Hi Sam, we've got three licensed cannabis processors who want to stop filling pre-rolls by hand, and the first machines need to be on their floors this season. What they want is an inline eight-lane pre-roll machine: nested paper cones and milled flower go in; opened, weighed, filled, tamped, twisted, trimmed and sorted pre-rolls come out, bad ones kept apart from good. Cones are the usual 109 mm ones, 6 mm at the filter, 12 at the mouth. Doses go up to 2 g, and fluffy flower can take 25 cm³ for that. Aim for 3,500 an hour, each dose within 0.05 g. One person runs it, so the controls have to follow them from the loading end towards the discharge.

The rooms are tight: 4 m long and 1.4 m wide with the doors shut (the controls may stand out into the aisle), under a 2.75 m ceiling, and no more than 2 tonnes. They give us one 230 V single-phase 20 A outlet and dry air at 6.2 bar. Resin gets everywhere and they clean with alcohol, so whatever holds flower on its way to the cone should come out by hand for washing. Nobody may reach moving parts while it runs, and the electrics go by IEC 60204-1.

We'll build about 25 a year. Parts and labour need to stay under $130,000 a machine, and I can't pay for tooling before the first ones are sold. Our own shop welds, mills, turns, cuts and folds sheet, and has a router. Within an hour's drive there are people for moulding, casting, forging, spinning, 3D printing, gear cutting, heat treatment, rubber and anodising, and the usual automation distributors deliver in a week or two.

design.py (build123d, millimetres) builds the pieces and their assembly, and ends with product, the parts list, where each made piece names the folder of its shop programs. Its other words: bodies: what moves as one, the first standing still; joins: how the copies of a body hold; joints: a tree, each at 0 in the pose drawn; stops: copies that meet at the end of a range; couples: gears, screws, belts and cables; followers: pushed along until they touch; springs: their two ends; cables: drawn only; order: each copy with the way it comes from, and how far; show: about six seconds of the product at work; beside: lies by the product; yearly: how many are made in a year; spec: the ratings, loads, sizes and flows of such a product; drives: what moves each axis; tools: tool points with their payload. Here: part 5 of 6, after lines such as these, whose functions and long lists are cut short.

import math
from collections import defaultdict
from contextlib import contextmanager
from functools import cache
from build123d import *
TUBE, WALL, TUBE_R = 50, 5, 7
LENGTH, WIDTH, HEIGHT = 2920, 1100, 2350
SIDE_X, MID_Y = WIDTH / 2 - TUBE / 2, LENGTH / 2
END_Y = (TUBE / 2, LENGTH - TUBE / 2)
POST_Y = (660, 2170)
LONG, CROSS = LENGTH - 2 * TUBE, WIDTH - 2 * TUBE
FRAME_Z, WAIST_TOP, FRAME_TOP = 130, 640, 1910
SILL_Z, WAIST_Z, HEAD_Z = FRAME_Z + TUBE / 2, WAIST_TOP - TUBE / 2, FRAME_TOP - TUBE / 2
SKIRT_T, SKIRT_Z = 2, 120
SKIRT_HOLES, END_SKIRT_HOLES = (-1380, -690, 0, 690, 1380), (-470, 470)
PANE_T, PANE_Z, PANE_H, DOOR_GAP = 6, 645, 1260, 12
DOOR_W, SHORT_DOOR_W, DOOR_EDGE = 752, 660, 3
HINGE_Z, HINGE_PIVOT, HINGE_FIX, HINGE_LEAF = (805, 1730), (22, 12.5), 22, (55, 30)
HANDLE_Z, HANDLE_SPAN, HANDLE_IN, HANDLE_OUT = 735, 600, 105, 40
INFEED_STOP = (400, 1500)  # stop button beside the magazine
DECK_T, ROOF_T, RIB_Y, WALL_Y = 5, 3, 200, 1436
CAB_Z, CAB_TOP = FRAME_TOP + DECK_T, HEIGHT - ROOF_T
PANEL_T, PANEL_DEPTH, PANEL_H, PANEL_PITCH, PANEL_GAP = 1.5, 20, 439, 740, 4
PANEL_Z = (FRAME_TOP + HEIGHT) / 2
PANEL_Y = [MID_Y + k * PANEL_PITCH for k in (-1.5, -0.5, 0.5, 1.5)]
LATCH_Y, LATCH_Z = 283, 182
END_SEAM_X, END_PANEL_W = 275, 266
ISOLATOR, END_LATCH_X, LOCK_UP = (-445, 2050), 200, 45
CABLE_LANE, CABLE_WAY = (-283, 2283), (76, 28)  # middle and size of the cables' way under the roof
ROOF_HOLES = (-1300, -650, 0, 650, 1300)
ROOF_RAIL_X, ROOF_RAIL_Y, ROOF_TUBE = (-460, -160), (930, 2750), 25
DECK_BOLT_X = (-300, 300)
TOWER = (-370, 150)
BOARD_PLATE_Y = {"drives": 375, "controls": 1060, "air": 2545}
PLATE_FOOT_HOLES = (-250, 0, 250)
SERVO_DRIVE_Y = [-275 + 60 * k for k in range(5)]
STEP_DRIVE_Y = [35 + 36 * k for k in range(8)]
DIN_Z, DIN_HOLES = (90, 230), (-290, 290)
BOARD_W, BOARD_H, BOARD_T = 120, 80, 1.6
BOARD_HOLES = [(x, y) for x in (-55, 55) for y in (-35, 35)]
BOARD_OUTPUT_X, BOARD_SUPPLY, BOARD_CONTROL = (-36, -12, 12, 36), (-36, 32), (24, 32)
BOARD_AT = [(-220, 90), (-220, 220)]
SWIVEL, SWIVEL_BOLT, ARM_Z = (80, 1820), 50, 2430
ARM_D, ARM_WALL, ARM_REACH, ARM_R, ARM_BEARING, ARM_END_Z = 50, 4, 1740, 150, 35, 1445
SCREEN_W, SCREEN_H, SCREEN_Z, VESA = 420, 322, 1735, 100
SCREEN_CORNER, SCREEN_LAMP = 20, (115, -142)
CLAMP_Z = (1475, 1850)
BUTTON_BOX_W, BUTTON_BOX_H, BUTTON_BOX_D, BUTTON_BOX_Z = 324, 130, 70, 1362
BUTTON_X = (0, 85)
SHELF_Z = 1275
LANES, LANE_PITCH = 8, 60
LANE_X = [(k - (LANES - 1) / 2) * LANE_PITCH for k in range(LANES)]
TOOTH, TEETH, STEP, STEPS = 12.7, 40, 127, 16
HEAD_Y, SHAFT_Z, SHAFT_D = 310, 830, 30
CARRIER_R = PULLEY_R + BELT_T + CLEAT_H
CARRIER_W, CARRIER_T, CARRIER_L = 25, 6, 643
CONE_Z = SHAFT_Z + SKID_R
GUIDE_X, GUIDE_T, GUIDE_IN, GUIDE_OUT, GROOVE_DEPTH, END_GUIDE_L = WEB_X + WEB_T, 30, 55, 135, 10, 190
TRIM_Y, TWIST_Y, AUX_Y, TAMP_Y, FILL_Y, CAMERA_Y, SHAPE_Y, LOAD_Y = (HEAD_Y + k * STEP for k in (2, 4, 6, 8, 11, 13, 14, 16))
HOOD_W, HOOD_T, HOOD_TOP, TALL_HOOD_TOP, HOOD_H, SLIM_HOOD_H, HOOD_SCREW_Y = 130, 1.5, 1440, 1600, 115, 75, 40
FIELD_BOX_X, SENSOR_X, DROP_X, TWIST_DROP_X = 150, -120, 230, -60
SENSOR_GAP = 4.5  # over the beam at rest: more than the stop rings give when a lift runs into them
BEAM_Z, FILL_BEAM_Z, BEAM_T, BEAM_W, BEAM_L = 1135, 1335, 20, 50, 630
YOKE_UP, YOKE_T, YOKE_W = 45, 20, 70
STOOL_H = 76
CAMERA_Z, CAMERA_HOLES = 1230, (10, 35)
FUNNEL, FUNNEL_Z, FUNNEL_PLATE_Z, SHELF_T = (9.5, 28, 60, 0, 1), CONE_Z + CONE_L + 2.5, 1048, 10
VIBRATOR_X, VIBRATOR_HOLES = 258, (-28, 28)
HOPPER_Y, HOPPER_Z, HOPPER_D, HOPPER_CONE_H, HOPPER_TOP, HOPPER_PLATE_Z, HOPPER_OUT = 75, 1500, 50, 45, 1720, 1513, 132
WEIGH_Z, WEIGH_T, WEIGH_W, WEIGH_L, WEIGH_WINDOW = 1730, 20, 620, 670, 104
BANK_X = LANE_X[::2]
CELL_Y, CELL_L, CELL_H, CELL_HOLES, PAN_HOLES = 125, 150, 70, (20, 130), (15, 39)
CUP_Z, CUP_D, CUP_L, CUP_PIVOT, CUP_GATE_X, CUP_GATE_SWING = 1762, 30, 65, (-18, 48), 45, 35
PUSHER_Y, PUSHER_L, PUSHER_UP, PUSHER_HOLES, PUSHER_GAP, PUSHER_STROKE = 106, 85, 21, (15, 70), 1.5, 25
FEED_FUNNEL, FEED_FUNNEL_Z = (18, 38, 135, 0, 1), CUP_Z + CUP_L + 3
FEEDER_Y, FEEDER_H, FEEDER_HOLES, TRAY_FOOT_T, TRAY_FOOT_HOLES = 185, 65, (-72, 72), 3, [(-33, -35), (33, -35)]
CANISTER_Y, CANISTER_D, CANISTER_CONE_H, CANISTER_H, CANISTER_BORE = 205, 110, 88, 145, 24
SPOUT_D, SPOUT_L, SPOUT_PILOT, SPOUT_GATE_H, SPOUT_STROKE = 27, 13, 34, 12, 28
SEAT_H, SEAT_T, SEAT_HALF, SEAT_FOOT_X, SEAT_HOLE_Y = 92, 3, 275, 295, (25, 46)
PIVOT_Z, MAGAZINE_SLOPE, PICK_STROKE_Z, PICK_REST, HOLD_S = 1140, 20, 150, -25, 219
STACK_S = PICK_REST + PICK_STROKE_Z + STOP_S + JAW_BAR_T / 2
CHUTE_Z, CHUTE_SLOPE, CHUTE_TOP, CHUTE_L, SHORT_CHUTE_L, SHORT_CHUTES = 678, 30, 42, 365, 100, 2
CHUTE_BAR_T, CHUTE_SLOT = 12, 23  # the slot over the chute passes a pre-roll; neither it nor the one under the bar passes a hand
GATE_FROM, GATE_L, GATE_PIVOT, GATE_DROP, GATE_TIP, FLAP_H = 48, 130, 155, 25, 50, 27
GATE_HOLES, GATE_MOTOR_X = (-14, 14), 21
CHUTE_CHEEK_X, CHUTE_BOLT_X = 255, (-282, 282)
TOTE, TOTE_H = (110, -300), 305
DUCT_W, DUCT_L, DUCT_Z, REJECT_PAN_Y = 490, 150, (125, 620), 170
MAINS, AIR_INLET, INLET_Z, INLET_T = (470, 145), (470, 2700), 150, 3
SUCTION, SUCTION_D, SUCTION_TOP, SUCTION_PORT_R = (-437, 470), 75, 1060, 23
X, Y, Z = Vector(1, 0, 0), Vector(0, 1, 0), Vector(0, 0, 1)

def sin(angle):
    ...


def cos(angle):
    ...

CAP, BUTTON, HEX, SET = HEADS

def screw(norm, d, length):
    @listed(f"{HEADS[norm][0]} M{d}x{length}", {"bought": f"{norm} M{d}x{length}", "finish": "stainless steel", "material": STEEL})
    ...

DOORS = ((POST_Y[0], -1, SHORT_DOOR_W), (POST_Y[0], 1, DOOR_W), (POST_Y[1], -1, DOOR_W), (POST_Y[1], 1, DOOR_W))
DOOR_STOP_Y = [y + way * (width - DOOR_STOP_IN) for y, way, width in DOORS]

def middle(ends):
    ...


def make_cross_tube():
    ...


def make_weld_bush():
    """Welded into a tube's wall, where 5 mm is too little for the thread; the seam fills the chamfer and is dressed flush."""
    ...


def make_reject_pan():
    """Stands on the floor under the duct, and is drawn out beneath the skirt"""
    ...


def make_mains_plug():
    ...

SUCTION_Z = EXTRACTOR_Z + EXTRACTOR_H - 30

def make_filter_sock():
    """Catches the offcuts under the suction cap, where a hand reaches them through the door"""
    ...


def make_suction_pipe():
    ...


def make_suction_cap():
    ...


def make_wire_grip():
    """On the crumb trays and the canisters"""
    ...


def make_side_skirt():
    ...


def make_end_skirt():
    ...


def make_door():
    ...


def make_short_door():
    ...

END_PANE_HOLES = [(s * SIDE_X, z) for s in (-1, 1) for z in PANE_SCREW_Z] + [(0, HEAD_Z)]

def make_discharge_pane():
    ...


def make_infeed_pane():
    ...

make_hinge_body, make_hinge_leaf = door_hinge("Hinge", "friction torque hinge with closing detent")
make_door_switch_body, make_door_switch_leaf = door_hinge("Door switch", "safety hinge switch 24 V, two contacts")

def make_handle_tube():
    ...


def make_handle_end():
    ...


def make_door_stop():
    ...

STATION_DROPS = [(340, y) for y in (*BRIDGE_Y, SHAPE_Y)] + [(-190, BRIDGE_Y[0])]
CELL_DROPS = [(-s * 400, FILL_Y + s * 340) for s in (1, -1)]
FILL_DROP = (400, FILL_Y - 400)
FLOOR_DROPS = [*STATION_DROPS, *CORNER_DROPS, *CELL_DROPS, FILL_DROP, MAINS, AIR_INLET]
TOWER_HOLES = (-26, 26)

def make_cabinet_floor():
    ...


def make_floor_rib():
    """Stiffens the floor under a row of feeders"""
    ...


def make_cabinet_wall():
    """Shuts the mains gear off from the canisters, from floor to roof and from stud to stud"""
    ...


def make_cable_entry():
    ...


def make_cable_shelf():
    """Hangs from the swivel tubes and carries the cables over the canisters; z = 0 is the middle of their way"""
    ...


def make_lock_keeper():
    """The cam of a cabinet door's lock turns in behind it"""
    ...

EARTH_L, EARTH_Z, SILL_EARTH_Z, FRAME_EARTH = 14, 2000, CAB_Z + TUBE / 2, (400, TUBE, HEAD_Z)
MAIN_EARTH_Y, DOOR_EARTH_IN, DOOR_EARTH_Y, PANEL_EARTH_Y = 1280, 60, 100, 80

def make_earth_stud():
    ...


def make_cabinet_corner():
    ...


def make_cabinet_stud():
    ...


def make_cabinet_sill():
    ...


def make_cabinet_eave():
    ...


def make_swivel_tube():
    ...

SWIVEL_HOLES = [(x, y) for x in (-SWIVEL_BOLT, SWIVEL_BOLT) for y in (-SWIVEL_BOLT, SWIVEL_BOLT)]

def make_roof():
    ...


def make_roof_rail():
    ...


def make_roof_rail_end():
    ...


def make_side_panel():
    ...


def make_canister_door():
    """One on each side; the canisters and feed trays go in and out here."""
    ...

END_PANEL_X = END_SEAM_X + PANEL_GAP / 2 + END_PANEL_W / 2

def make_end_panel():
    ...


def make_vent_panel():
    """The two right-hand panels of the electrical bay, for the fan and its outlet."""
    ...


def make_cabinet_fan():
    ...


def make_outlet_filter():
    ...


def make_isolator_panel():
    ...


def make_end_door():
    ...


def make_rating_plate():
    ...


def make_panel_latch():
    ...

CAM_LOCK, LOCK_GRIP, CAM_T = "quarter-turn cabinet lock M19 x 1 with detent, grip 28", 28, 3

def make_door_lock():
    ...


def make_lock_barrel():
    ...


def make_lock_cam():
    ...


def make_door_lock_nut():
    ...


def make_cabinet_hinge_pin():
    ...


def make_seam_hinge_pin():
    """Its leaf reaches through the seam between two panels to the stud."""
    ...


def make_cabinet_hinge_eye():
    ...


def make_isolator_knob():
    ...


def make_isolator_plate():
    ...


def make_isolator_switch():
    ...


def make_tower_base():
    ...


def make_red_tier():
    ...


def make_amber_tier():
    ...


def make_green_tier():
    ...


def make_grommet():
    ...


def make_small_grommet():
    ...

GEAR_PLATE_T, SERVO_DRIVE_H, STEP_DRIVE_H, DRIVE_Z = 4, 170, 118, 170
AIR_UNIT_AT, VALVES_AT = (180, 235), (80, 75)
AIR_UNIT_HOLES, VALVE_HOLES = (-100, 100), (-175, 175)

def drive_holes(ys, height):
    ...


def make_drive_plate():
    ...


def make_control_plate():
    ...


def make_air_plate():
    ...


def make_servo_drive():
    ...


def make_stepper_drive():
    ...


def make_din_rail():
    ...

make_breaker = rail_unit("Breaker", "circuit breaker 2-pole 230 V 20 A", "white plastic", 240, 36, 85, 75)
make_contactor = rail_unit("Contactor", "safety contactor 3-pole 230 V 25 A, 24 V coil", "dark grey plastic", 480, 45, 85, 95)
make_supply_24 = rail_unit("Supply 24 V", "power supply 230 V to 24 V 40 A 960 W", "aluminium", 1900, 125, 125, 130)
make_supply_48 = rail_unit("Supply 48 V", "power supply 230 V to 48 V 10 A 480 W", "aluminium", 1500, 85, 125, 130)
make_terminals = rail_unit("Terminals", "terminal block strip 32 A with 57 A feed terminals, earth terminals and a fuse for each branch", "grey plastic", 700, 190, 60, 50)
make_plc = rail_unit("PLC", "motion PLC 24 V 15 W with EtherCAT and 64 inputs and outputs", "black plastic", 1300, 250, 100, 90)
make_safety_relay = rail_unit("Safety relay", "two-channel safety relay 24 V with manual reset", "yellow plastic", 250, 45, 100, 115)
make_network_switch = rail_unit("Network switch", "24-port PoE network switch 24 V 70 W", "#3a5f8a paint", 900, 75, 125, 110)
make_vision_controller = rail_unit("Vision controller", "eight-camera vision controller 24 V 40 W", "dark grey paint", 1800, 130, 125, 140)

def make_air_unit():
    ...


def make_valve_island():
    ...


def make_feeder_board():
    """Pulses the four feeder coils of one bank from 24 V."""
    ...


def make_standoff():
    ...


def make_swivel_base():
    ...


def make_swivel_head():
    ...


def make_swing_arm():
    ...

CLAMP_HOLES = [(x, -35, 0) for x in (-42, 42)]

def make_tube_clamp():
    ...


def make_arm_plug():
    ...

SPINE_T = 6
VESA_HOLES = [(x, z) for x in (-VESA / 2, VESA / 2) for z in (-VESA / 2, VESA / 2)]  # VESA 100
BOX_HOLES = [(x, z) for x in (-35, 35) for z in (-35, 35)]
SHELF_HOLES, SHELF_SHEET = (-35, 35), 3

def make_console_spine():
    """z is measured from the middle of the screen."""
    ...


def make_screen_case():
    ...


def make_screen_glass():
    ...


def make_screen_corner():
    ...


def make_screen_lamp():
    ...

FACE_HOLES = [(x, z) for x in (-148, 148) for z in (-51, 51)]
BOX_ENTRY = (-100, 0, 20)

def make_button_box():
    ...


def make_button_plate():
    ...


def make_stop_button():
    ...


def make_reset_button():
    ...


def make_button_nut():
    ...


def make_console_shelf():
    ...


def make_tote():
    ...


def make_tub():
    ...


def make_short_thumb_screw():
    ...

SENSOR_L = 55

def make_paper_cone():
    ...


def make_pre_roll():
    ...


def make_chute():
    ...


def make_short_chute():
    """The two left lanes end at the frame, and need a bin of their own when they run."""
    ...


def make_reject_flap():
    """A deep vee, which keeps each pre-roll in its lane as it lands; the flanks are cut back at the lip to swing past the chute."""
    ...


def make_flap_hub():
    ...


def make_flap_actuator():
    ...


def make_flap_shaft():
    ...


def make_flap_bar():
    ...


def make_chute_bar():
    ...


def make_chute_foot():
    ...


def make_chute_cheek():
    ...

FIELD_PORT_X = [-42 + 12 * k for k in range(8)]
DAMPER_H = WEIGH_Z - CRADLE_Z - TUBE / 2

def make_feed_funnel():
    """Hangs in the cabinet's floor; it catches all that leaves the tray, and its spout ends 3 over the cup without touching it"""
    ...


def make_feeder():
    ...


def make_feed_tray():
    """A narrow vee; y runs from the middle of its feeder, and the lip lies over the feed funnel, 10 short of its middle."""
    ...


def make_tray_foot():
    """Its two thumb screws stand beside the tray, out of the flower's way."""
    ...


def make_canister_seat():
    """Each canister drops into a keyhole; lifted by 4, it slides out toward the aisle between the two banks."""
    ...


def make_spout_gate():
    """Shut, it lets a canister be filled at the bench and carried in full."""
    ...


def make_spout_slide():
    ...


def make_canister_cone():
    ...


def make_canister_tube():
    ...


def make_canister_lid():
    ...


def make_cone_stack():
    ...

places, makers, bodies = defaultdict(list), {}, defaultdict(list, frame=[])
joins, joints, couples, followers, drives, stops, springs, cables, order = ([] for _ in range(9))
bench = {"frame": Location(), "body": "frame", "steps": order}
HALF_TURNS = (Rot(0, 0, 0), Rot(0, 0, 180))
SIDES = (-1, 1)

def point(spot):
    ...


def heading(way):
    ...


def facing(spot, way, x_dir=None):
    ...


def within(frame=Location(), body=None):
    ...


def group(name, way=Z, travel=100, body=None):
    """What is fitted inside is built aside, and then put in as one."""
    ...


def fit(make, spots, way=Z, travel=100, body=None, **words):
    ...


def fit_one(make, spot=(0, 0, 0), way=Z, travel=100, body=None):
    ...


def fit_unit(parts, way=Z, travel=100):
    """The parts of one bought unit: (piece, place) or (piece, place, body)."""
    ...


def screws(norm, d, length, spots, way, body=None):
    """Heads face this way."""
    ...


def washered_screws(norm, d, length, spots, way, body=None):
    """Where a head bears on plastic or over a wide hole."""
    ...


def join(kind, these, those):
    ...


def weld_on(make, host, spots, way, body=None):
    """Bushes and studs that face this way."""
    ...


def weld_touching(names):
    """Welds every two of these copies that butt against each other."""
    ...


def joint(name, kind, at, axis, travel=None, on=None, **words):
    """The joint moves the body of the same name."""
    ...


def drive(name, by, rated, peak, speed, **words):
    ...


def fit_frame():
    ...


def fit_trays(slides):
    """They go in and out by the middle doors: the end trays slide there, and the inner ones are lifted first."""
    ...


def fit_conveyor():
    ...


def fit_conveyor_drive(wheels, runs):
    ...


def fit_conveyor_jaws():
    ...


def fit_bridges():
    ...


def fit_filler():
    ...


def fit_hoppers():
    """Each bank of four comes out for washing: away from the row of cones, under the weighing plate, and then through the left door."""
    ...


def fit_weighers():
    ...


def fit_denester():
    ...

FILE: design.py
def fit_discharge():
    with group("discharge", -Y, 600):
        foot = fit_one(make_chute_foot, (0, END_Y[0], WAIST_TOP))
        cheeks = fit(make_chute_cheek, [(x, 0, WAIST_TOP + 8) for x in (CHUTE_CHEEK_X, -CHUTE_CHEEK_X - 6)], Z, 50)
        join("weld", cheeks, foot)
        with within(Pos(0, 0, CHUTE_Z) * Rot(CHUTE_SLOPE, 0, 0)):
            join("weld", cheeks, fit_one(make_flap_bar, (0, GATE_PIVOT, -GATE_DROP - 31)))
            bar = fit_one(make_chute_bar, (0, 20, -CHUTE_BAR_T))
            join("weld", cheeks, bar)
            join("weld", fit(make_short_chute, [(x, CHUTE_TOP - SHORT_CHUTE_L, 0) for x in LANE_X[:SHORT_CHUTES]], Z, 50), bar)
            join("weld", fit(make_chute, [(x, CHUTE_TOP - CHUTE_L, 0) for x in LANE_X[SHORT_CHUTES:]], Z, 50), bar)
            for lane, x in enumerate(LANE_X, 1):
                body = f"reject {lane}"
                with within(Pos(x, GATE_PIVOT, -GATE_DROP)):
                    with group("reject flap", Z, 80):
                        flap = fit_one(make_reject_flap, (0, GATE_FROM - GATE_PIVOT, GATE_DROP), body=body)
                        join("weld", fit_one(make_flap_hub, (0, 0, 0), -Z, 30, body), flap)
                        vane = fit_unit([(make_flap_actuator, (0, 0, 0)), (make_flap_shaft, (0, 0, 0), body)], X, 40)
                        screws(SET, 4, 6, [(0, 0, -8.5)], -Z, body)
                    joint(body, "hinge", (0, 0, 0), X, (0, GATE_TIP))
                    drive(body, vane, 0.6, 0.7, 300)
            screws(CAP, 4, 16, [(x + GATE_MOTOR_X, GATE_PIVOT + y, -GATE_DROP - 31) for x in LANE_X for y in GATE_HOLES], -Z)
    screws(HEX, 8, 20, [(x, END_Y[0], WAIST_TOP + 8) for x in CHUTE_BOLT_X], Z)


def fit_gear_plates():
    for name, make in (("drives", make_drive_plate), ("controls", make_control_plate), ("air", make_air_plate)):
        with within(Pos(0, BOARD_PLATE_Y[name], CAB_Z)):
            with group(name, Z, 500):
                plate = fit_one(make)
                if name == "drives":
                    for unit, ys, height in ((make_servo_drive, SERVO_DRIVE_Y, SERVO_DRIVE_H), (make_stepper_drive, STEP_DRIVE_Y, STEP_DRIVE_H)):
                        fit(unit, [(0, y, DRIVE_Z) for y in ys], -X, 50)
                        screws(BUTTON, 4, 8, [(-3, y, z) for y, z in drive_holes(ys, height)], -X)
                elif name == "controls":
                    rails = fit(make_din_rail, [(0, 0, z) for z in DIN_Z], -X, 50)
                    screws(BUTTON, 4, 6, [(-1, y, z) for y in DIN_HOLES for z in DIN_Z], -X)
                    for rail, z, row in zip(rails, DIN_Z, RAIL_GEAR):
                        for unit, y in row:
                            join("clamp", fit_one(unit, (0, y, z), -X, 50), rail)
                else:
                    face = GEAR_PLATE_T - 10
                    join("press", fit(make_standoff, [facing((GEAR_PLATE_T, y + u, z + v), -X) for y, z in BOARD_AT for u, v in BOARD_HOLES], X, 20), plate)
                    fit(make_feeder_board, [facing((face, y, z), -X, -Y) for y, z in BOARD_AT], -X, 50)
                    screws(CAP, 3, 8, [(face - BOARD_T, y + u, z + v) for y, z in BOARD_AT for u, v in BOARD_HOLES], -X)
                    for unit, (y, z), spots in ((make_air_unit, AIR_UNIT_AT, AIR_UNIT_HOLES), (make_valve_island, VALVES_AT, VALVE_HOLES)):
                        fit_one(unit, (0, y, z), -X, 50)
                        screws(BUTTON, 4, 8, [(-4, y + dy, z) for dy in spots], -X)
            screws(CAP, 5, 10, [(25, y, GEAR_PLATE_T) for y in PLATE_FOOT_HOLES], Z)


RAIL_GEAR = (
    ((make_plc, -150), (make_safety_relay, 5), (make_network_switch, 75), (make_vision_controller, 195)),
    ((make_breaker, -260), (make_contactor, -212), (make_contactor, -162), (make_supply_24, -72), (make_supply_48, 40), (make_terminals, 185)),
)


CANISTER_BAY = PANEL_Y[2]
CANISTER_DOORS = {side: (f"{name} canister", Pos(0, CANISTER_BAY, 0) * Rot(0, 0, side * 90) * Pos(0, -WIDTH / 2 - PANEL_DEPTH, 0)) for side, name in zip(SIDES, ("left", "right"))}
CANISTER_DOOR_HALF, CANISTER_EARTH_X = (PANEL_PITCH - PANEL_GAP) / 2, -220


def fit_cabinet_door(name, make_leaf, make_pin, half, lock_x, sill_z, post, sill):
    """y = 0 is the door's outer face; it hangs on the post at x = -half, and its lock catches on the sill."""
    body, cam = f"{name} door", f"{name} lock"
    join("weld", fit_one(make_lock_keeper, (lock_x, LOCK_GRIP - 0.3, sill_z), -Y), sill)
    with group("cabinet door", [Z * 15, Y * -100], body=body):
        door = fit_one(make_leaf, facing((0, 0, PANEL_Z), Y, X))
        weld_on(make_earth_stud, door, [(DOOR_EARTH_IN - half, PANEL_T, EARTH_Z)], Y)
        with within(facing((lock_x, 0, sill_z + LOCK_UP), -Y, X)):
            lock = fit_unit([(make_door_lock, (0, 0, 0)), (make_lock_barrel, (0, 0, 0), cam)], Z, 40)
            fit_one(make_door_lock_nut, facing((0, 0, -PANEL_T), -Z), -Z, 35)
            fit_one(make_lock_cam, (0, 0, 0), -Z, 20, cam)
            washered_screws(BUTTON, 5, 10, [(0, 0, -LOCK_GRIP - CAM_T)], -Z, cam)
    for z in (PANEL_Z - 130, PANEL_Z + 130):
        hinge = fit_unit([(make_pin, (-half, -4, z)), (make_cabinet_hinge_eye, (-half, -4, z), body)], -Y, 30)
        join("weld", hinge, [post, door])
    joint(body, "hinge", (-half, -4, PANEL_Z), -Z, (0, 100), holds_by=hinge, after={cam: 90})
    joint(cam, "hinge", (lock_x, 0, sill_z + LOCK_UP), -Y, (0, 90), on=body, holds_by=lock)

def fit_feeders():
    """Everything goes in by the canister doors and along the aisle between the two banks, so it comes out of the finished machine too."""

    def by_aisle(up, y):
        return [Z * up, Y * -y, X * 1000]

    for bank, turn in enumerate(HALF_TURNS):
        with within(Pos(0, FILL_Y, CAB_Z) * turn):
            fit(make_feeder, [(x, FEEDER_Y, 0) for x in BANK_X], by_aisle(60, FEEDER_Y))
            fit(screw(CAP, 5, 12), [(x, FEEDER_Y + y, 6) for x in BANK_X for y in FEEDER_HOLES], by_aisle(120, FEEDER_Y))
            seat = fit_one(make_canister_seat, (0, CANISTER_Y, 0), by_aisle(60, CANISTER_Y))
            fit(screw(BUTTON, 5, 8), [(s * SEAT_FOOT_X, CANISTER_Y + y, SEAT_T) for s in SIDES for y in SEAT_HOLE_Y], by_aisle(120, CANISTER_Y + 35))
            join("rests", fit(make_feed_funnel, [(x, HOPPER_Y, FEED_FUNNEL_Z - CAB_Z) for x in BANK_X], by_aisle(140, HOPPER_Y)), "Cabinet floor-1")
            for k, x in enumerate(BANK_X):
                with within(Pos(x, FEEDER_Y, FEEDER_H)):
                    with group("feed tray", by_aisle(1, FEEDER_Y - 18)):
                        join("weld", fit_one(make_tray_foot), fit_one(make_feed_tray, (0, 0, TRAY_FOOT_T), Z, 30))
                    fit(make_short_thumb_screw, [(u, v, TRAY_FOOT_T) for u, v in TRAY_FOOT_HOLES], by_aisle(40, FEEDER_Y - 35))
                body, rim = f"spout {LANES - 2 * k if bank else 2 * k + 1}", SPOUT_GATE_H + CANISTER_CONE_H
                with within(Pos(x, CANISTER_Y, SEAT_H)):
                    with group("canister", by_aisle(4, CANISTER_Y)):
                        gate = fit_unit([(make_spout_gate, (0, 0, 0)), (make_spout_slide, (0, 0, 0), body)])
                        cone, barrel = fit_one(make_canister_cone, (0, 0, SPOUT_GATE_H)), fit_one(make_canister_tube, (0, 0, rim))
                        join("weld", cone, [gate[0], barrel])
                        join("weld", fit_one(make_wire_grip, Pos(0, -CANISTER_D / 2, rim + 20) * HALF_TURNS[1], -Y, 50), barrel)
                        join("rests", fit_one(make_canister_lid, (0, 0, rim + CANISTER_H)), barrel)
                    join("rests", gate[0], seat)
                    joint(body, "slide", (0, 0, SPOUT_GATE_H / 2), -Y, (0, SPOUT_STROKE), holds_by=gate)
                    stops.extend({"joint": body, "at": end, "between": gate[::-1]} for end in (0, SPOUT_STROKE))


def fit_cabinet():
    with group("cabinet", Z, 200):
        floor = fit_one(make_cabinet_floor, (0, 0, FRAME_TOP))
        join("weld", fit(make_floor_rib, [(0, FILL_Y + s * RIB_Y, HEAD_Z) for s in SIDES], -Z), floor)
        wall = fit_one(make_cabinet_wall, (0, WALL_Y, CAB_Z))
        centre, top = middle((CAB_Z, CAB_TOP)), CAB_TOP - TUBE / 2
        corners = fit(make_cabinet_corner, [(s * SIDE_X, y, centre) for y in END_Y for s in SIDES])
        sills = dict(zip((1, -1), fit(make_cabinet_sill, [Pos(0, MID_Y, CAB_Z + TUBE / 2) * turn * Pos(SIDE_X, 0, 0) for turn in HALF_TURNS], Z, 500)))
        for side, more in ((1, [LENGTH - DOOR_EARTH_Y]), (-1, [DOOR_EARTH_Y, MAIN_EARTH_Y])):
            studs = [y + (side * CANISTER_EARTH_X if y == CANISTER_BAY else PANEL_EARTH_Y) for y in PANEL_Y] + more
            weld_on(make_earth_stud, sills[side], [(side * CROSS / 2, y, SILL_EARTH_Z) for y in studs], X * -side)
        studs = {(s, k): fit_one(make_cabinet_stud, (s * SIDE_X, MID_Y + k * PANEL_PITCH, centre)) for s in SIDES for k in (-1, 0, 1)}
        eaves = fit(make_cabinet_eave, [Pos(0, MID_Y, top) * turn * Pos(SIDE_X, 0, 0) for turn in HALF_TURNS])
        join("weld", wall, [floor, *sills.values(), *eaves])
        ties, beams = fit(make_cross_tube, [(0, y, top) for y in (END_Y[0], MID_Y - PANEL_PITCH, END_Y[1])]), []
        for y in (SWIVEL[1] + s * SWIVEL_BOLT for s in SIDES):
            beams.append(fit_one(make_swivel_tube, (0, y, top)))
            weld_on(make_weld_bush, beams[-1], [(SWIVEL[0] + s * SWIVEL_BOLT, y, CAB_TOP) for s in SIDES], Z)
        weld_touching([floor, *corners, *sills.values(), *studs.values(), *eaves, *ties, *beams])
        join("weld", fit_one(make_cable_shelf, (CABLE_LANE[0], 0, CABLE_LANE[1]), [Z * -100, Y * 100, X * -400]), beams)
        for turn, end, posts in zip(HALF_TURNS, ("front", "rear"), (corners[:2], corners[:1:-1])):
            with within(Pos(0, MID_Y, 0) * turn * Pos(0, -MID_Y - PANEL_DEPTH, 0)):
                left = fit_one(make_isolator_panel if end == "front" else make_end_panel, facing((-END_PANEL_X, 0, PANEL_Z), Y, X), -Y)
                right = fit_one(make_end_panel, facing((END_PANEL_X, 0, PANEL_Z), Y, X), -Y)
                join("weld", [left, right], posts)
                join("weld", [left, right], floor)
                fit_cabinet_door(f"{end} cabinet", make_end_door, make_cabinet_hinge_pin, END_SEAM_X, END_LATCH_X, CAB_Z, left, floor)
        join("clamp", fit_one(make_cable_entry, facing((CABLE_LANE[0], WALL_Y, CABLE_LANE[1]), -Y, X), -Y, 30), wall)
        join("press", fit(make_grommet, [(x, y, CAB_Z) for x, y in FLOOR_DROPS], Z, 20), floor)
        join("press", fit_one(make_small_grommet, (*TOWER, CAB_Z), Z, 20), floor)
        knob = facing((ISOLATOR[0], -PANEL_DEPTH, ISOLATOR[1]), -Y, X)
        isolator = fit_unit([(make_isolator_plate, knob), (make_isolator_knob, knob, "isolator")], -Y, 40)
        joint("isolator", "hinge", knob.position, -Y, (0, 90), holds_by=isolator)
        fit_one(make_isolator_switch, knob, [Y * 80, Z * 400])
        join("glue", fit_one(make_rating_plate, facing((ISOLATOR[0] - 10, -PANEL_DEPTH, ISOLATOR[1] - 95), -Y, X), -Y, 30), "Isolator panel-1")
        tiers = [(make, (*TOWER, FRAME_TOP - 165 - 68 * k)) for k, make in enumerate((make_red_tier, make_amber_tier, make_green_tier))]
        fit_unit([(make_tower_base, (*TOWER, FRAME_TOP)), *tiers], -Z, 50)
        fit(screw(CAP, 5, 14), [(TOWER[0] + x, TOWER[1], CAB_Z) for x in TOWER_HOLES], Z, 450)
    screws(HEX, 8, 16, [(x, y, CAB_Z) for x in DECK_BOLT_X for y in POST_Y], Z)
    fit_gear_plates()
    with group("roof"):
        roof = fit_one(make_roof, (0, 0, CAB_TOP))
        z = HEIGHT + ROOF_TUBE / 2
        weld_touching([roof, *fit(make_roof_rail, [(x, middle(ROOF_RAIL_Y), z) for x in ROOF_RAIL_X]), *fit(make_roof_rail_end, [(middle(ROOF_RAIL_X), y, z) for y in ROOF_RAIL_Y])])
    screws(BUTTON, 5, 10, [(s * SIDE_X, MID_Y + y, HEIGHT) for s in SIDES for y in ROOF_HOLES], Z)
    fit_feeders()
    vents = {(1, PANEL_Y[0]): make_outlet_filter, (1, PANEL_Y[1]): make_cabinet_fan}
    for side, (name, frame) in CANISTER_DOORS.items():
        with within(frame):
            fit_cabinet_door(name, make_canister_door, make_seam_hinge_pin, CANISTER_DOOR_HALF, LATCH_Y, CAB_Z + TUBE, studs[side, 1 if side < 0 else 0], sills[side])
        for y in (y for y in PANEL_Y if y != CANISTER_BAY):
            face = (side * (WIDTH / 2 + PANEL_DEPTH), y, PANEL_Z)
            with group("side panel", X * side):
                panel = fit_one(make_vent_panel if (side, y) in vents else make_side_panel, facing(face, X * -side, Y))
                weld_on(make_earth_stud, panel, [(face[0] - side * PANEL_T, y, EARTH_Z)], X * -side)
                if (side, y) in vents:
                    join("clamp", fit_one(vents[side, y], facing(face, X, Y), X, 70), panel)
            fit(make_panel_latch, [facing((side * WIDTH / 2, y + s * LATCH_Y, PANEL_Z + t * LATCH_Z), X * side) for s in SIDES for t in SIDES], X * side, 40)


CONSOLE = (SWIVEL[0] - ARM_REACH * cos(ARM_BEARING), SWIVEL[1] - ARM_REACH * sin(ARM_BEARING))


def fit_console():
    arm = Pos(*SWIVEL, 0) * Rot(0, 0, 180 + ARM_BEARING)
    swivel = fit_unit([(make_swivel_base, (*SWIVEL, HEIGHT)), (make_swivel_head, arm * Pos(0, 0, HEIGHT), "swing arm")])
    fit(screw(CAP, 8, 25), [(SWIVEL[0] + x, SWIVEL[1] + y, HEIGHT + 12) for x, y in SWIVEL_HOLES], Z, 25.5)
    joint("swing arm", "hinge", (*SWIVEL, HEIGHT), Z, (-105, 15), holds_by=swivel)
    with within(arm):
        tube_copy = fit_one(make_swing_arm, (0, 0, ARM_Z), X, 120, "swing arm")
    join("clamp", tube_copy, swivel[1])
    with within(Pos(*CONSOLE, 0), "swing arm"):
        for z in reversed(CLAMP_Z):
            join("clamp", fit_one(make_tube_clamp, (0, 0, z), -Z, 450), tube_copy)
        join("press", fit_one(make_arm_plug, (0, 0, ARM_END_Z), -Z, 20), tube_copy)
        back = CLAMP_HOLES[0][1]
        front = back - SPINE_T
        fit_one(make_console_spine, (0, back, SCREEN_Z), -Y)
        screws(BUTTON, 8, 20, [(x, front, z) for x, _, _ in CLAMP_HOLES for z in CLAMP_Z], -Y)
        with within(Pos(0, front, SCREEN_Z)):
            caps = [(make_screen_corner, Pos(s * SCREEN_W / 2, 0, t * SCREEN_H / 2) * Rot(0, 90 * k, 0)) for k, (s, t) in enumerate(((-1, -1), (-1, 1), (1, 1), (1, -1)))]
            lamp = (make_screen_lamp, facing((SCREEN_LAMP[0], -75, SCREEN_LAMP[1]), -Y))
            case, *glued, light = fit_unit([(make_screen_case, (0, 0, 0)), (make_screen_glass, (0, 0, 0)), *caps, lamp], -Y)
            join("glue", glued, case)
            join("press", light, case)
        screws(CAP, 4, 12, [(x, back, SCREEN_Z + z) for x, z in VESA_HOLES], Y)
        fit_one(make_console_shelf, (0, front, SHELF_Z), -Y)
        screws(BUTTON, 5, 8, [(x, front - SHELF_SHEET, SHELF_Z) for x in SHELF_HOLES], -Y)
        with within(Pos(0, front, BUTTON_BOX_Z)):
            case = fit_one(make_button_box, (0, 0, 0), -Y)
            join("press", fit_one(make_small_grommet, facing(BOX_ENTRY, Y), Y, 20), case)
            screws(BUTTON, 5, 8, [(x, -2, z) for x, z in BOX_HOLES], -Y)
            with group("button plate", -Y):
                fit_one(make_button_plate, (0, -BUTTON_BOX_D, 0))
                for make, x in zip((make_stop_button, make_reset_button), BUTTON_X):
                    fit_one(make, facing((x, -BUTTON_BOX_D - 3, 5), -Y), -Y, 60)
                fit(make_button_nut, [facing((x, -BUTTON_BOX_D, 5), Y) for x in BUTTON_X], Y, 60)
            screws(BUTTON, 4, 10, [(x, -BUTTON_BOX_D - 3, z) for x, z in FACE_HOLES], -Y)


def fit_guards():
    for turn, pane in zip(HALF_TURNS, (make_discharge_pane, make_infeed_pane)):
        with within(Pos(0, MID_Y, 0) * turn):
            fit_one(make_side_skirt, (WIDTH / 2, 0, SKIRT_Z), X)
            screws(BUTTON, 5, 8, [(WIDTH / 2 + SKIRT_T, y, z) for y in SKIRT_HOLES for z in (SILL_Z, WAIST_Z)], X)
            fit_one(make_end_skirt, (0, -MID_Y, SKIRT_Z), [Y * -20, X * 1200] if pane is make_discharge_pane else -Y)
            screws(BUTTON, 5, 8, [(x, -MID_Y - SKIRT_T, z) for x in END_SKIRT_HOLES for z in (SILL_Z, WAIST_Z)], -Y)
            off = -Y if pane is make_discharge_pane else Vector(0, -cos(MAGAZINE_SLOPE), sin(MAGAZINE_SLOPE))
            fit_one(pane, (0, -MID_Y, PANE_Z), [Y * -25, off * 350] if pane is make_infeed_pane else off, 400)
            washered_screws(BUTTON, 5, 12, [(x, -MID_Y - PANE_T, z) for x, z in END_PANE_HOLES], -Y)
            if pane is make_infeed_pane:
                fit_one(make_stop_button, facing((INFEED_STOP[0], -MID_Y - PANE_T, INFEED_STOP[1]), -Y), -Y, 60)
                fit_one(make_button_nut, facing((INFEED_STOP[0], -MID_Y, INFEED_STOP[1]), Y), Y, 60)
    for side in SIDES:
        out = X * side
        buffers = fit(make_door_stop, [facing((side * WIDTH / 2, y, HEAD_Z), out) for y in DOOR_STOP_Y], out, 20)
        for number, ((y, way, width), buffer) in enumerate(zip(DOORS, buffers), 1):
            body, inside = f"{'left' if side < 0 else 'right'} door {number}", side * (WIDTH / 2 + DOOR_GAP)
            clear = {"after": {"swing arm": -90}} if side < 0 and y == POST_Y[0] else {}
            hinges = [facing((side * WIDTH / 2, y, z), Z * (side * way), out) for z in HINGE_Z]
            with group("door", out, 100):
                pane = fit_one(make_door if width == DOOR_W else make_short_door, facing((inside + side * PANE_T / 2, y, PANE_Z), Z, X * way), body=body)
                hinge = fit_unit([(make_hinge_body, hinges[0]), (make_hinge_leaf, hinges[0], body)], out, 50)
                fit_unit([(make_door_switch_body, hinges[1]), (make_door_switch_leaf, hinges[1], body)], out, 50)
                washered_screws(BUTTON, 5, 12, [(inside, y + way * HINGE_LEAF[0], z + s * HINGE_LEAF[1]) for z in HINGE_Z for s in SIDES], -out, body)
                grip_y, face = y + way * (width - HANDLE_IN), inside + side * PANE_T
                ends = [(make_handle_end, facing((face, grip_y, HANDLE_Z + z), Z, out), body) for z in (0, HANDLE_SPAN)]
                fit_unit([(make_handle_tube, (face + side * HANDLE_OUT, grip_y, HANDLE_Z + 20), body), *ends], out, 50)
                washered_screws(BUTTON, 6, 16, [(inside, grip_y, HANDLE_Z + z) for z in (0, HANDLE_SPAN)], -out, body)
            screws(CAP, 5, 20, [(side * (WIDTH / 2 + 12), y + way * HINGE_PIVOT[1], z + s * HINGE_FIX) for z in HINGE_Z for s in SIDES], out)
            joint(body, "hinge", (side * (WIDTH / 2 + HINGE_PIVOT[0]), y + way * HINGE_PIVOT[1], HINGE_Z[0]), Z * (-side * way), (0, 100), holds_by=hinge, **clear)
            stops.append({"joint": body, "at": 0, "between": [pane, buffer]})


def fit_cones():
    """Rows of cones on their way; they stand on the skid plate, loose in their blocks."""
    for row in CONE_ROWS:
        fit(make_pre_roll if row == CONE_ROWS[-1] else make_paper_cone, [(x, LOAD_Y - row * STEP, CONE_Z) for x in LANE_X], Z, 120, "top run")


def fit_suction():
    pipe = fit_one(make_suction_pipe, (*SUCTION, SUCTION_Z), Z, 600)
    join("press", pipe, ["Extractor-1", fit_one(make_filter_sock, (*SUCTION, SUCTION_TOP - 14), Z, 430)])
    join("rests", fit_one(make_suction_cap, (*SUCTION, SUCTION_TOP), Z, 30), pipe)


def fit_work(lanes):
    """The stacks of cones that the machine starts from, the tub that catches what it makes, and the pan for its rejects."""
    with within(Pos(0, LOAD_Y, PIVOT_Z) * Rot(MAGAZINE_SLOPE, 0, 0)):
        join("rests", fit(make_cone_stack, [facing((x, STACK_S, 0), Y) for x in LANE_X], Y, 850), lanes)
    tote = fit_one(make_tote, (*TOTE, 0), -Y)
    join("rests", fit_one(make_tub, (*TOTE, TOTE_H), -Y, 400), tote)
    fit_one(make_reject_pan, (0, REJECT_PAN_Y, 0), [Y * 70, X * -900])
    fit_one(make_mains_plug, facing(PLUG, X), Z)


CONE_ROWS, PLUG = (1, 4, 7, 11), (1640, 260, 22)


def lay_out():
    bench["groups"] = []
    slides = fit_frame()
    wheels, runs = fit_conveyor()
    fit_cones()
    fit_discharge()
    fit_conveyor_jaws()
    fit_conveyor_drive(wheels, runs)
    fit_suction()
    lanes = fit_denester()
    fit_filler()
    fit_bridges()
    fit_weighers()
    fit_cabinet()
    fit_hoppers()
    fit_console()
    fit_trays(slides)
    fit_guards()
    fit_work(lanes)
    run_cables()


def copies(make):
    return [spot * make() for spot in places[make.piece]]


# ======================================================================== cables and hoses

POWER, SIGNAL, EARTH, AIR, CLEAR = "black rubber", "dark grey plastic", "#80b030 plastic", "black plastic", "clear"
BEND, OVERHEAD_Z, STUB = 4, CABLE_LANE[1] - 8, 55
bundles = defaultdict(list)


def cable(d, finish, *route):
    """Corners are rounded to four diameters, or to their fourth number; after a body's name they move with that body."""
    body, corners = "frame", []
    for entry in route:
        if isinstance(entry, str):
            body = entry
        else:
            corners.append((body, Vector(*entry[:3]), entry[3] if len(entry) > 3 else BEND * d))
    ways = [(b[1] - a[1]).normalized() for a, b in zip(corners, corners[1:])]
    through = [(*corners[0][:2], ways[0])]
    for (body, at, radius), before, after, beyond in zip(corners[1:], ways, ways[1:], corners[2:]):
        room = min((at - through[-1][1]).length - 0.5, (beyond[1] - at).length * (0.95 if beyond is corners[-1] else 0.5))
        reach = min(radius * math.tan(math.radians(before.get_angle(after) / 2)), room)
        through += [(body, at - before * reach, before), (body, at + after * reach, after)] if reach > 1 else [(body, at, after)]
    through.append((*corners[-1][:2], ways[-1]))
    cables.append({"d": d, "finish": finish, "through": [[body, point(at), heading(way)] for body, at, way in through]})


def slot(hole, d):
    """The free place nearest to the middle of this grommet."""
    for k in range(3000):
        u, v = (0.3 * math.sqrt(k) * f(137.5 * k) for f in (cos, sin))
        if all(math.hypot(u - x, v - y) >= (d + other) / 2 for x, y, other in bundles[hole]):
            bundles[hole].append((u, v, d))
            return hole[0] + u, hole[1] + v


def overhead(d, port, x, y):
    """From a plug on the gear plates up under the roof, and along and across to this place."""
    count = len(cables)
    lane, z = CABLE_LANE[0] + 8 * (count % 9 - 4), OVERHEAD_Z + 5 * (count // 9 % 4)
    square = min(abs(y - port[1]), abs(x - lane)) > 2 * BEND * d
    return [port, (lane, port[1], port[2]), (lane, port[1], z), *[(lane, y, z)] * square, (x, y, z)]


def drop(d, finish, port, hole, rest):
    """Down through the cabinet's floor; rest gives the way on from the cable's place in the grommet."""
    x, y = slot(hole, d)
    cable(d, finish, *overhead(d, port, x, y), *rest(x, y))


def station_drop(d, finish, port, hole, top, rest):
    """On through the grommet of a station's hood."""
    shift = (DROP_X if hole[0] > 0 else TWIST_DROP_X) - hole[0]
    drop(d, finish, port, hole, lambda x, y: [(x, y, FRAME_TOP - 60, 200), (x + shift, y, top + 70, 120), *rest(x + shift, y)])


def jumper(d, finish, a, b):
    """Between two plugs that face the same way."""
    out = min(a[0], b[0], -120 * (abs(a[2] - b[2]) > 80)) - 2 * BEND * d
    cable(d, finish, a, (out, a[1], a[2]), (out, b[1], b[2]), b)


def gear(make, along=0, up=0, number=0):
    """A terminal on the front of a unit on the gear plates."""
    at = places[make.piece][number].position
    return (at.X + make().bounding_box().min.X, at.Y + along, at.Z + up)


def servo_plug(number, row):
    return gear(make_servo_drive, 0, row * 0.3 * SERVO_DRIVE_H, number)


def stepper_plug(number, row):
    return gear(make_stepper_drive, 0, row * 0.3 * STEP_DRIVE_H, number)


def valve(number, row=0):
    return gear(make_valve_island, (number - 9.5) * 16, row * 8)


def safe_24(number):
    """The 24 V that has passed both contactors."""
    return gear(make_contactor, 14, -22 + 5 * number, 1)


def board_plug(bank, u, v):
    return tuple((places[make_feeder_board.piece][bank] * Pos(u, v, BOARD_T)).position)


def wire_cabinet():
    isolator = [(ISOLATOR[0] + s * 12, 50, ISOLATOR[1]) for s in SIDES]
    x, y = slot(MAINS, 12)
    floor = [(PLUG[0] - 80, PLUG[1] + 10, 6, 200), (1160, 335, 6, 600), (x, y, 6)]
    cable(12, POWER, PLUG, (PLUG[0] - 20, PLUG[1], PLUG[2]), *floor, (x, y, OVERHEAD_Z), (isolator[0][0], y, OVERHEAD_Z), (isolator[0][0], y, ISOLATOR[1]), isolator[0])
    breaker = gear(make_breaker, 0, 20)
    cable(8, POWER, isolator[1], (isolator[1][0], breaker[1], ISOLATOR[1]), (-250, breaker[1], breaker[2]), breaker)
    jumper(8, POWER, gear(make_breaker, 0, -20), gear(make_terminals, -85))
    jumper(7, POWER, gear(make_terminals, -70), gear(make_contactor, 0, 22))
    jumper(7, POWER, gear(make_contactor, 0, -22), gear(make_contactor, 0, 22, 1))
    jumper(7, POWER, gear(make_contactor, 0, -22, 1), servo_plug(4, 1))
    jumper(7, POWER, gear(make_contactor, -12, -22, 1), gear(make_supply_48, 0, -35))
    jumper(5, POWER, gear(make_terminals, 35), gear(make_contactor, 14, 22))
    jumper(5, POWER, gear(make_contactor, 14, -22), gear(make_contactor, 14, 22, 1))
    jumper(7, POWER, gear(make_terminals, -55), gear(make_supply_24, 0, -35))
    jumper(13, POWER, gear(make_supply_24, 0, 35), gear(make_terminals, -40))
    jumper(5, POWER, gear(make_supply_48, 0, 35), stepper_plug(LANES - 1, 1))
    for k, unit in enumerate((make_plc, make_safety_relay, make_network_switch, make_vision_controller)):
        jumper(3, SIGNAL, gear(make_terminals, 10 * k - 25), gear(unit, 0, 30))
    for number in range(2):
        jumper(3, SIGNAL, gear(make_safety_relay, 12 * number - 6, 15), gear(make_contactor, -12, 0, number))
    jumper(4, SIGNAL, gear(make_plc, 110, -25), gear(make_network_switch, -25, 40))
    jumper(4, SIGNAL, gear(make_vision_controller, -40), gear(make_network_switch, 25, 40))
    jumper(4, SIGNAL, gear(make_plc, -110, -25), stepper_plug(LANES - 1, 0))
    jumper(4, SIGNAL, stepper_plug(0, 0), servo_plug(4, 0))
    torque_off = [gear(make_servo_drive, 0, 12, k) for k in range(len(SERVO_DRIVE_Y))] + [gear(make_safety_relay, 0, -30)]
    brake_supply = [gear(make_servo_drive, 0, -12, k) for k in range(1, len(SERVO_DRIVE_Y))] + [gear(make_terminals, 25)]
    for plugs in (torque_off, brake_supply):
        for a, b in zip(plugs, plugs[1:]):
            jumper(4, SIGNAL, b, a)
    for plug, count, d in ((servo_plug, len(SERVO_DRIVE_Y), 7), (stepper_plug, LANES, 5)):
        for k in range(count - 1):
            jumper(d, POWER, plug(k, 1), plug(k + 1, 1))
            jumper(3, SIGNAL, plug(k, 0), plug(k + 1, 0))
    air_y, air_z = BOARD_PLATE_Y["air"] + AIR_UNIT_AT[0], CAB_Z + AIR_UNIT_AT[1]
    far = [(gear(make_plc, 100, 25), valve(19)), (gear(make_safety_relay, 12, -15), (-66, air_y + 58, air_z))]
    far += [(safe_24(bank), board_plug(bank, *BOARD_SUPPLY)) for bank in range(2)]
    far += [(gear(make_plc, 80 + 10 * bank, 25), board_plug(bank, *BOARD_CONTROL)) for bank in range(2)]
    for source, end in far:
        cable(4, SIGNAL, *overhead(4, source, -180, end[1]), (-180, *end[1:]), end)
    fan = (WIDTH / 2 + PANEL_DEPTH - 60, PANEL_Y[1] - 30, PANEL_Z + 58)
    cable(4, SIGNAL, *overhead(4, gear(make_terminals, 50), fan[0] - STUB, fan[1]), (fan[0] - STUB, *fan[1:]), fan)
    cable(6, SIGNAL, *overhead(6, gear(make_plc, -100, 25), *TOWER), (*TOWER, FRAME_TOP - 20))
    x, y = slot(AIR_INLET, 12)
    cable(12, AIR, (x, y, INLET_Z), (x, y, OVERHEAD_Z), (-35, air_y + 140, OVERHEAD_Z), (-35, air_y + 140, air_z), (-35, air_y + 90, air_z))
    island_y, island_z = BOARD_PLATE_Y["air"] + VALVES_AT[0] - 165, CAB_Z + VALVES_AT[1]
    cable(12, AIR, (-24, air_y - 90, air_z), (-24, island_y - STUB, air_z), (-24, island_y - STUB, island_z), (-24, island_y, island_z))


def wire_earths():
    """Cabinet and frame each have a lead from the earth terminals; each cabinet door and panel has a slack one from the cabinet's sill."""
    port, tip, bend, low = gear(make_terminals, 88), CROSS / 2 - EARTH_L, CROSS / 2 - 50, SILL_EARTH_Z
    cable(4, EARTH, port, (-200, *port[1:]), (-bend, MAIN_EARTH_Y, low), (-tip, MAIN_EARTH_Y, low))
    x, y, z = FRAME_EARTH
    drop(4, EARTH, gear(make_terminals, 80), MAINS, lambda u, v: [(u, v, z), (x, v, z), (x, y + EARTH_L, z)])
    face = PANEL_DEPTH - PANEL_T - EARTH_L
    for side, y in ((side, y) for side in SIDES for y in PANEL_Y if y != CANISTER_BAY):
        x, stud = side * bend, y + PANEL_EARTH_Y
        cable(4, EARTH, (side * tip, stud, low), (x, stud, low), (x, stud, EARTH_Z + 150), (x, y, EARTH_Z + 150), (x, y, EARTH_Z), (side * (WIDTH / 2 + face), y, EARTH_Z))
    high, stud = EARTH_Z + 80, DOOR_EARTH_IN - END_SEAM_X
    for turn, end in zip(HALF_TURNS, ("front", "rear")):
        x, y = stud - 40, DOOR_EARTH_Y
        with within(Pos(0, MID_Y, 0) * turn * Pos(0, -MID_Y, 0)):
            cable(4, EARTH, (-tip, y, low), (x - 60, y, low), (x - 60, y, high), (x, y, high), (x, y, EARTH_Z), f"{end} cabinet door", (stud, 35, EARTH_Z), (stud, -face, EARTH_Z))
    x, y, stud = CANISTER_EARTH_X, PANEL_DEPTH + TUBE + 50, DOOR_EARTH_IN - CANISTER_DOOR_HALF
    for name, frame in CANISTER_DOORS.values():
        with within(frame):
            cable(4, EARTH, (x, PANEL_DEPTH + TUBE + EARTH_L, low), (x, y, low), (x, y, high), (x - 50, y, high), (x - 50, y, EARTH_Z), f"{name} door", (stud, STUB, EARTH_Z), (stud, PANEL_T + EARTH_L, EARTH_Z))


def wire_console():
    x, y = CONSOLE
    back, front = y + CLAMP_HOLES[0][1], y + CLAMP_HOLES[0][1] - SPINE_T
    inside, button_z, low = front - 35, BUTTON_BOX_Z + 5, ARM_END_Z - 60

    def to_screen(out, plug):
        return [(x - out, y, low), (x - out, back, 1500, 40), (x - plug, front - 30, 1535), (x - plug, front - 30, SCREEN_Z - SCREEN_H / 2)]

    ends = (
        (gear(make_safety_relay, -12, -15), -7, [(x - 100, y, BUTTON_BOX_Z + 20), (x - 100, inside, BUTTON_BOX_Z + 20), (x - 10, inside, button_z)]),
        (gear(make_network_switch, 0, 40), 0, to_screen(150, 70)),
        (gear(make_terminals, 60), 7, to_screen(170, 90)),
    )
    for source, aside, rest in ends:
        u, v = -aside * sin(ARM_BEARING), aside * cos(ARM_BEARING)
        start, down = (SWIVEL[0] + u, SWIVEL[1] + v), (x + u, y + v)
        cable(6, POWER, *overhead(6, source, *start), "swing arm", (*start, ARM_Z), (*down, ARM_Z, ARM_R), (*down, low), *rest)
    cable(4, SIGNAL, "swing arm", (x + 10, inside, button_z), (x + BUTTON_X[1] - 10, inside, button_z))


def wire_lift(y, z, number, run):
    """Motor, encoder, field box and home sensor of the lift whose beam rests at z."""
    top = z + YOKE_UP + YOKE_T
    if number:
        for d, row, up in ((8, -1, 98), (6, 0, 134)):
            run(d, POWER, servo_plug(number, row), lambda u, v: [(u, v, top + STOOL_H + up), (44, y, top + STOOL_H + up)])
    run(7, POWER, gear(make_plc, 12 * number - 90, 25), lambda u, v: [(u, v, top + 140), (FIELD_BOX_X, y, top + 80), (FIELD_BOX_X, y, top + 36)])
    port = FIELD_BOX_X + FIELD_PORT_X[0]
    cable(3, SIGNAL, (SENSOR_X, y, z + BEAM_T + SENSOR_GAP + SENSOR_L), (SENSOR_X, y, top + 30), (SENSOR_X, y + 48, top + 30), (port, y + 48, top + 15), (port, y + 23, top + 15))

def wire_stations():
    for number, (hole, top) in zip((1, 2, 3, 0), zip(STATION_DROPS, (HOOD_TOP,) * 3 + (TALL_HOOD_TOP,))):
        wire_lift(hole[1], BEAM_Z, number, lambda d, finish, port, rest: station_drop(d, finish, port, hole, top, rest))

    def fill_drop(d, finish, port, rest, x=FIELD_BOX_X):
        """Beside the weighing plate, and then between it and its cradle."""
        z, dx, dy = WEIGH_Z - DAMPER_H / 2, x - FILL_DROP[0], FILL_Y - FILL_DROP[1]
        drop(d, finish, port, FILL_DROP, lambda u, v: [(u, v, z), (u, v + dy, z), *[(u + dx, v + dy, z)] * bool(dx), *rest(u + dx, v + dy)])

    wire_lift(FILL_Y, FILL_BEAM_Z, 4, fill_drop)
    fill_drop(6, AIR, valve(19, 2), lambda u, v: [(u, v, FUNNEL_PLATE_Z - 24), (VIBRATOR_X + 13, FILL_Y, FUNNEL_PLATE_Z - 24)], FILL_DROP[0])
    z, port, sensor_z = BEAM_Z + YOKE_UP + YOKE_T + 15, FIELD_BOX_X + FIELD_PORT_X[-1], SHAFT_Z + CARRIER_R + CARRIER_T / 2
    cable(3, SIGNAL, (GUIDE_X + GROOVE_DEPTH + 0.5 + SENSOR_L, TAMP_Y, sensor_z), (420, TAMP_Y, sensor_z), (420, TAMP_Y + STUB, sensor_z + 60), (420, TAMP_Y + STUB, z), (port, TAMP_Y + STUB, z), (port, TAMP_Y + 23, z))
    motor_z, shaper = BEAM_Z + BEAM_T, STATION_DROPS[3]
    station_drop(6, AIR, valve(0), shaper, TALL_HOOD_TOP, lambda u, v: [(u, v, 1340), (70, SHAPE_Y, 1340), (70, SHAPE_Y, 1265), (23, SHAPE_Y, 1265)])
    for k, x in enumerate(LANE_X):
        hole, under = STATION_DROPS[0 if x > 0 else 4], HOOD_TOP - SLIM_HOOD_H - 15
        loop = [(x, TWIST_Y - 45, under), (x, TWIST_Y - 110, under), (x, TWIST_Y - 110, motor_z + 10), (x, TWIST_Y - 65, motor_z + 10)]
        station_drop(5, POWER, stepper_plug(k, -1), hole, HOOD_TOP, lambda u, v: [(u, v, under), (u, TWIST_Y + 10, under), *loop, "twister lift", (x, TWIST_Y - 60, motor_z + 59), (x, TWIST_Y - 27, motor_z + 59)])
        loop = [(x + 12, TWIST_Y - 45, under), (x + 12, TWIST_Y - 90, under), (x + 12, TWIST_Y - 90, motor_z + 80), (x + 12, TWIST_Y - 50, motor_z + 80)]
        station_drop(4, AIR, valve(1, k - 3.5), hole, HOOD_TOP, lambda u, v: [(u, v, under), (u, TWIST_Y + 10, under), *loop, "twister lift", (x, TWIST_Y - 36, motor_z + 125), (x, TWIST_Y, motor_z + 125), (x, TWIST_Y, motor_z + 96)])
        loop = [(x, SHAPE_Y + 110, 1400), (x, SHAPE_Y + 110, motor_z - 35), (x, SHAPE_Y + 60, motor_z - 35)]
        station_drop(4, AIR, valve(2, k - 3.5), shaper, TALL_HOOD_TOP, lambda u, v: [(u, v, 1440), *loop, "shaper", (x, SHAPE_Y + 40, motor_z + 10), (x, SHAPE_Y + 16, motor_z + 10)])
        station_drop(5, SIGNAL, gear(make_network_switch, 16 * (k % 4) - 24, 14 * (k // 4)), shaper, TALL_HOOD_TOP, lambda u, v: [(u, v, 1440), (x, CAMERA_Y, 1380), (x, CAMERA_Y, CAMERA_Z + 57)])


def wire_weighers():
    cell_z, coil_z = WEIGH_Z + WEIGH_T + 35, CAB_Z + 35
    for bank, (s, hole) in enumerate(zip((1, -1), CELL_DROPS)):
        def at(x, y, z):
            return (s * x, FILL_Y + s * y, z)

        def chain(finish, port, xs, aside, rear, turn, z):
            """Into the back of the first unit, and on from each to the next."""
            drop(5, finish, port, hole, lambda u, v: [(u, v, z), (s * (xs[0] - aside), v, z), at(xs[0] - aside, rear, z)])
            for a, b in zip(xs, xs[1:]):
                cable(5, finish, at(a + aside, rear, z), at(a + aside, turn, z), at(b - aside, turn, z), at(b - aside, rear, z))

        rear, pushers, deck = CELL_Y + CELL_L, [x + CUP_GATE_X for x in BANK_X], WEIGH_Z + WEIGH_T
        chain(POWER, gear(make_terminals, 15, 16 * bank - 8), BANK_X, 12, rear, rear + 40, deck + 13)
        chain(POWER, safe_24(2 + bank), pushers, 7, PUSHER_Y + PUSHER_L, rear + 25, deck + 7)
        chain(SIGNAL, gear(make_plc, 60 + 10 * bank, -25), pushers, 7, PUSHER_Y + PUSHER_L, rear + 25, deck + 20)
        for k, x in enumerate(BANK_X):
            drop(5, SIGNAL, gear(make_network_switch, 16 * k - 24, -14 - 14 * bank), hole, lambda u, v: [(u, v, cell_z + 6 * k), (s * x, v, cell_z + 6 * k), at(x, rear + 12, cell_z)])
            end, across, lane_x = board_plug(bank, BOARD_OUTPUT_X[k], -BOARD_SUPPLY[1]), 5 + 5 * k, -325 - 5 * k - 20 * bank
            cable(4, POWER, at(x + 16, FEEDER_Y, coil_z), at(x + LANE_PITCH, FEEDER_Y, coil_z), at(x + LANE_PITCH, across, coil_z), (lane_x, FILL_Y + s * across, coil_z), (lane_x, end[1], coil_z), (-100, *end[1:]), end)
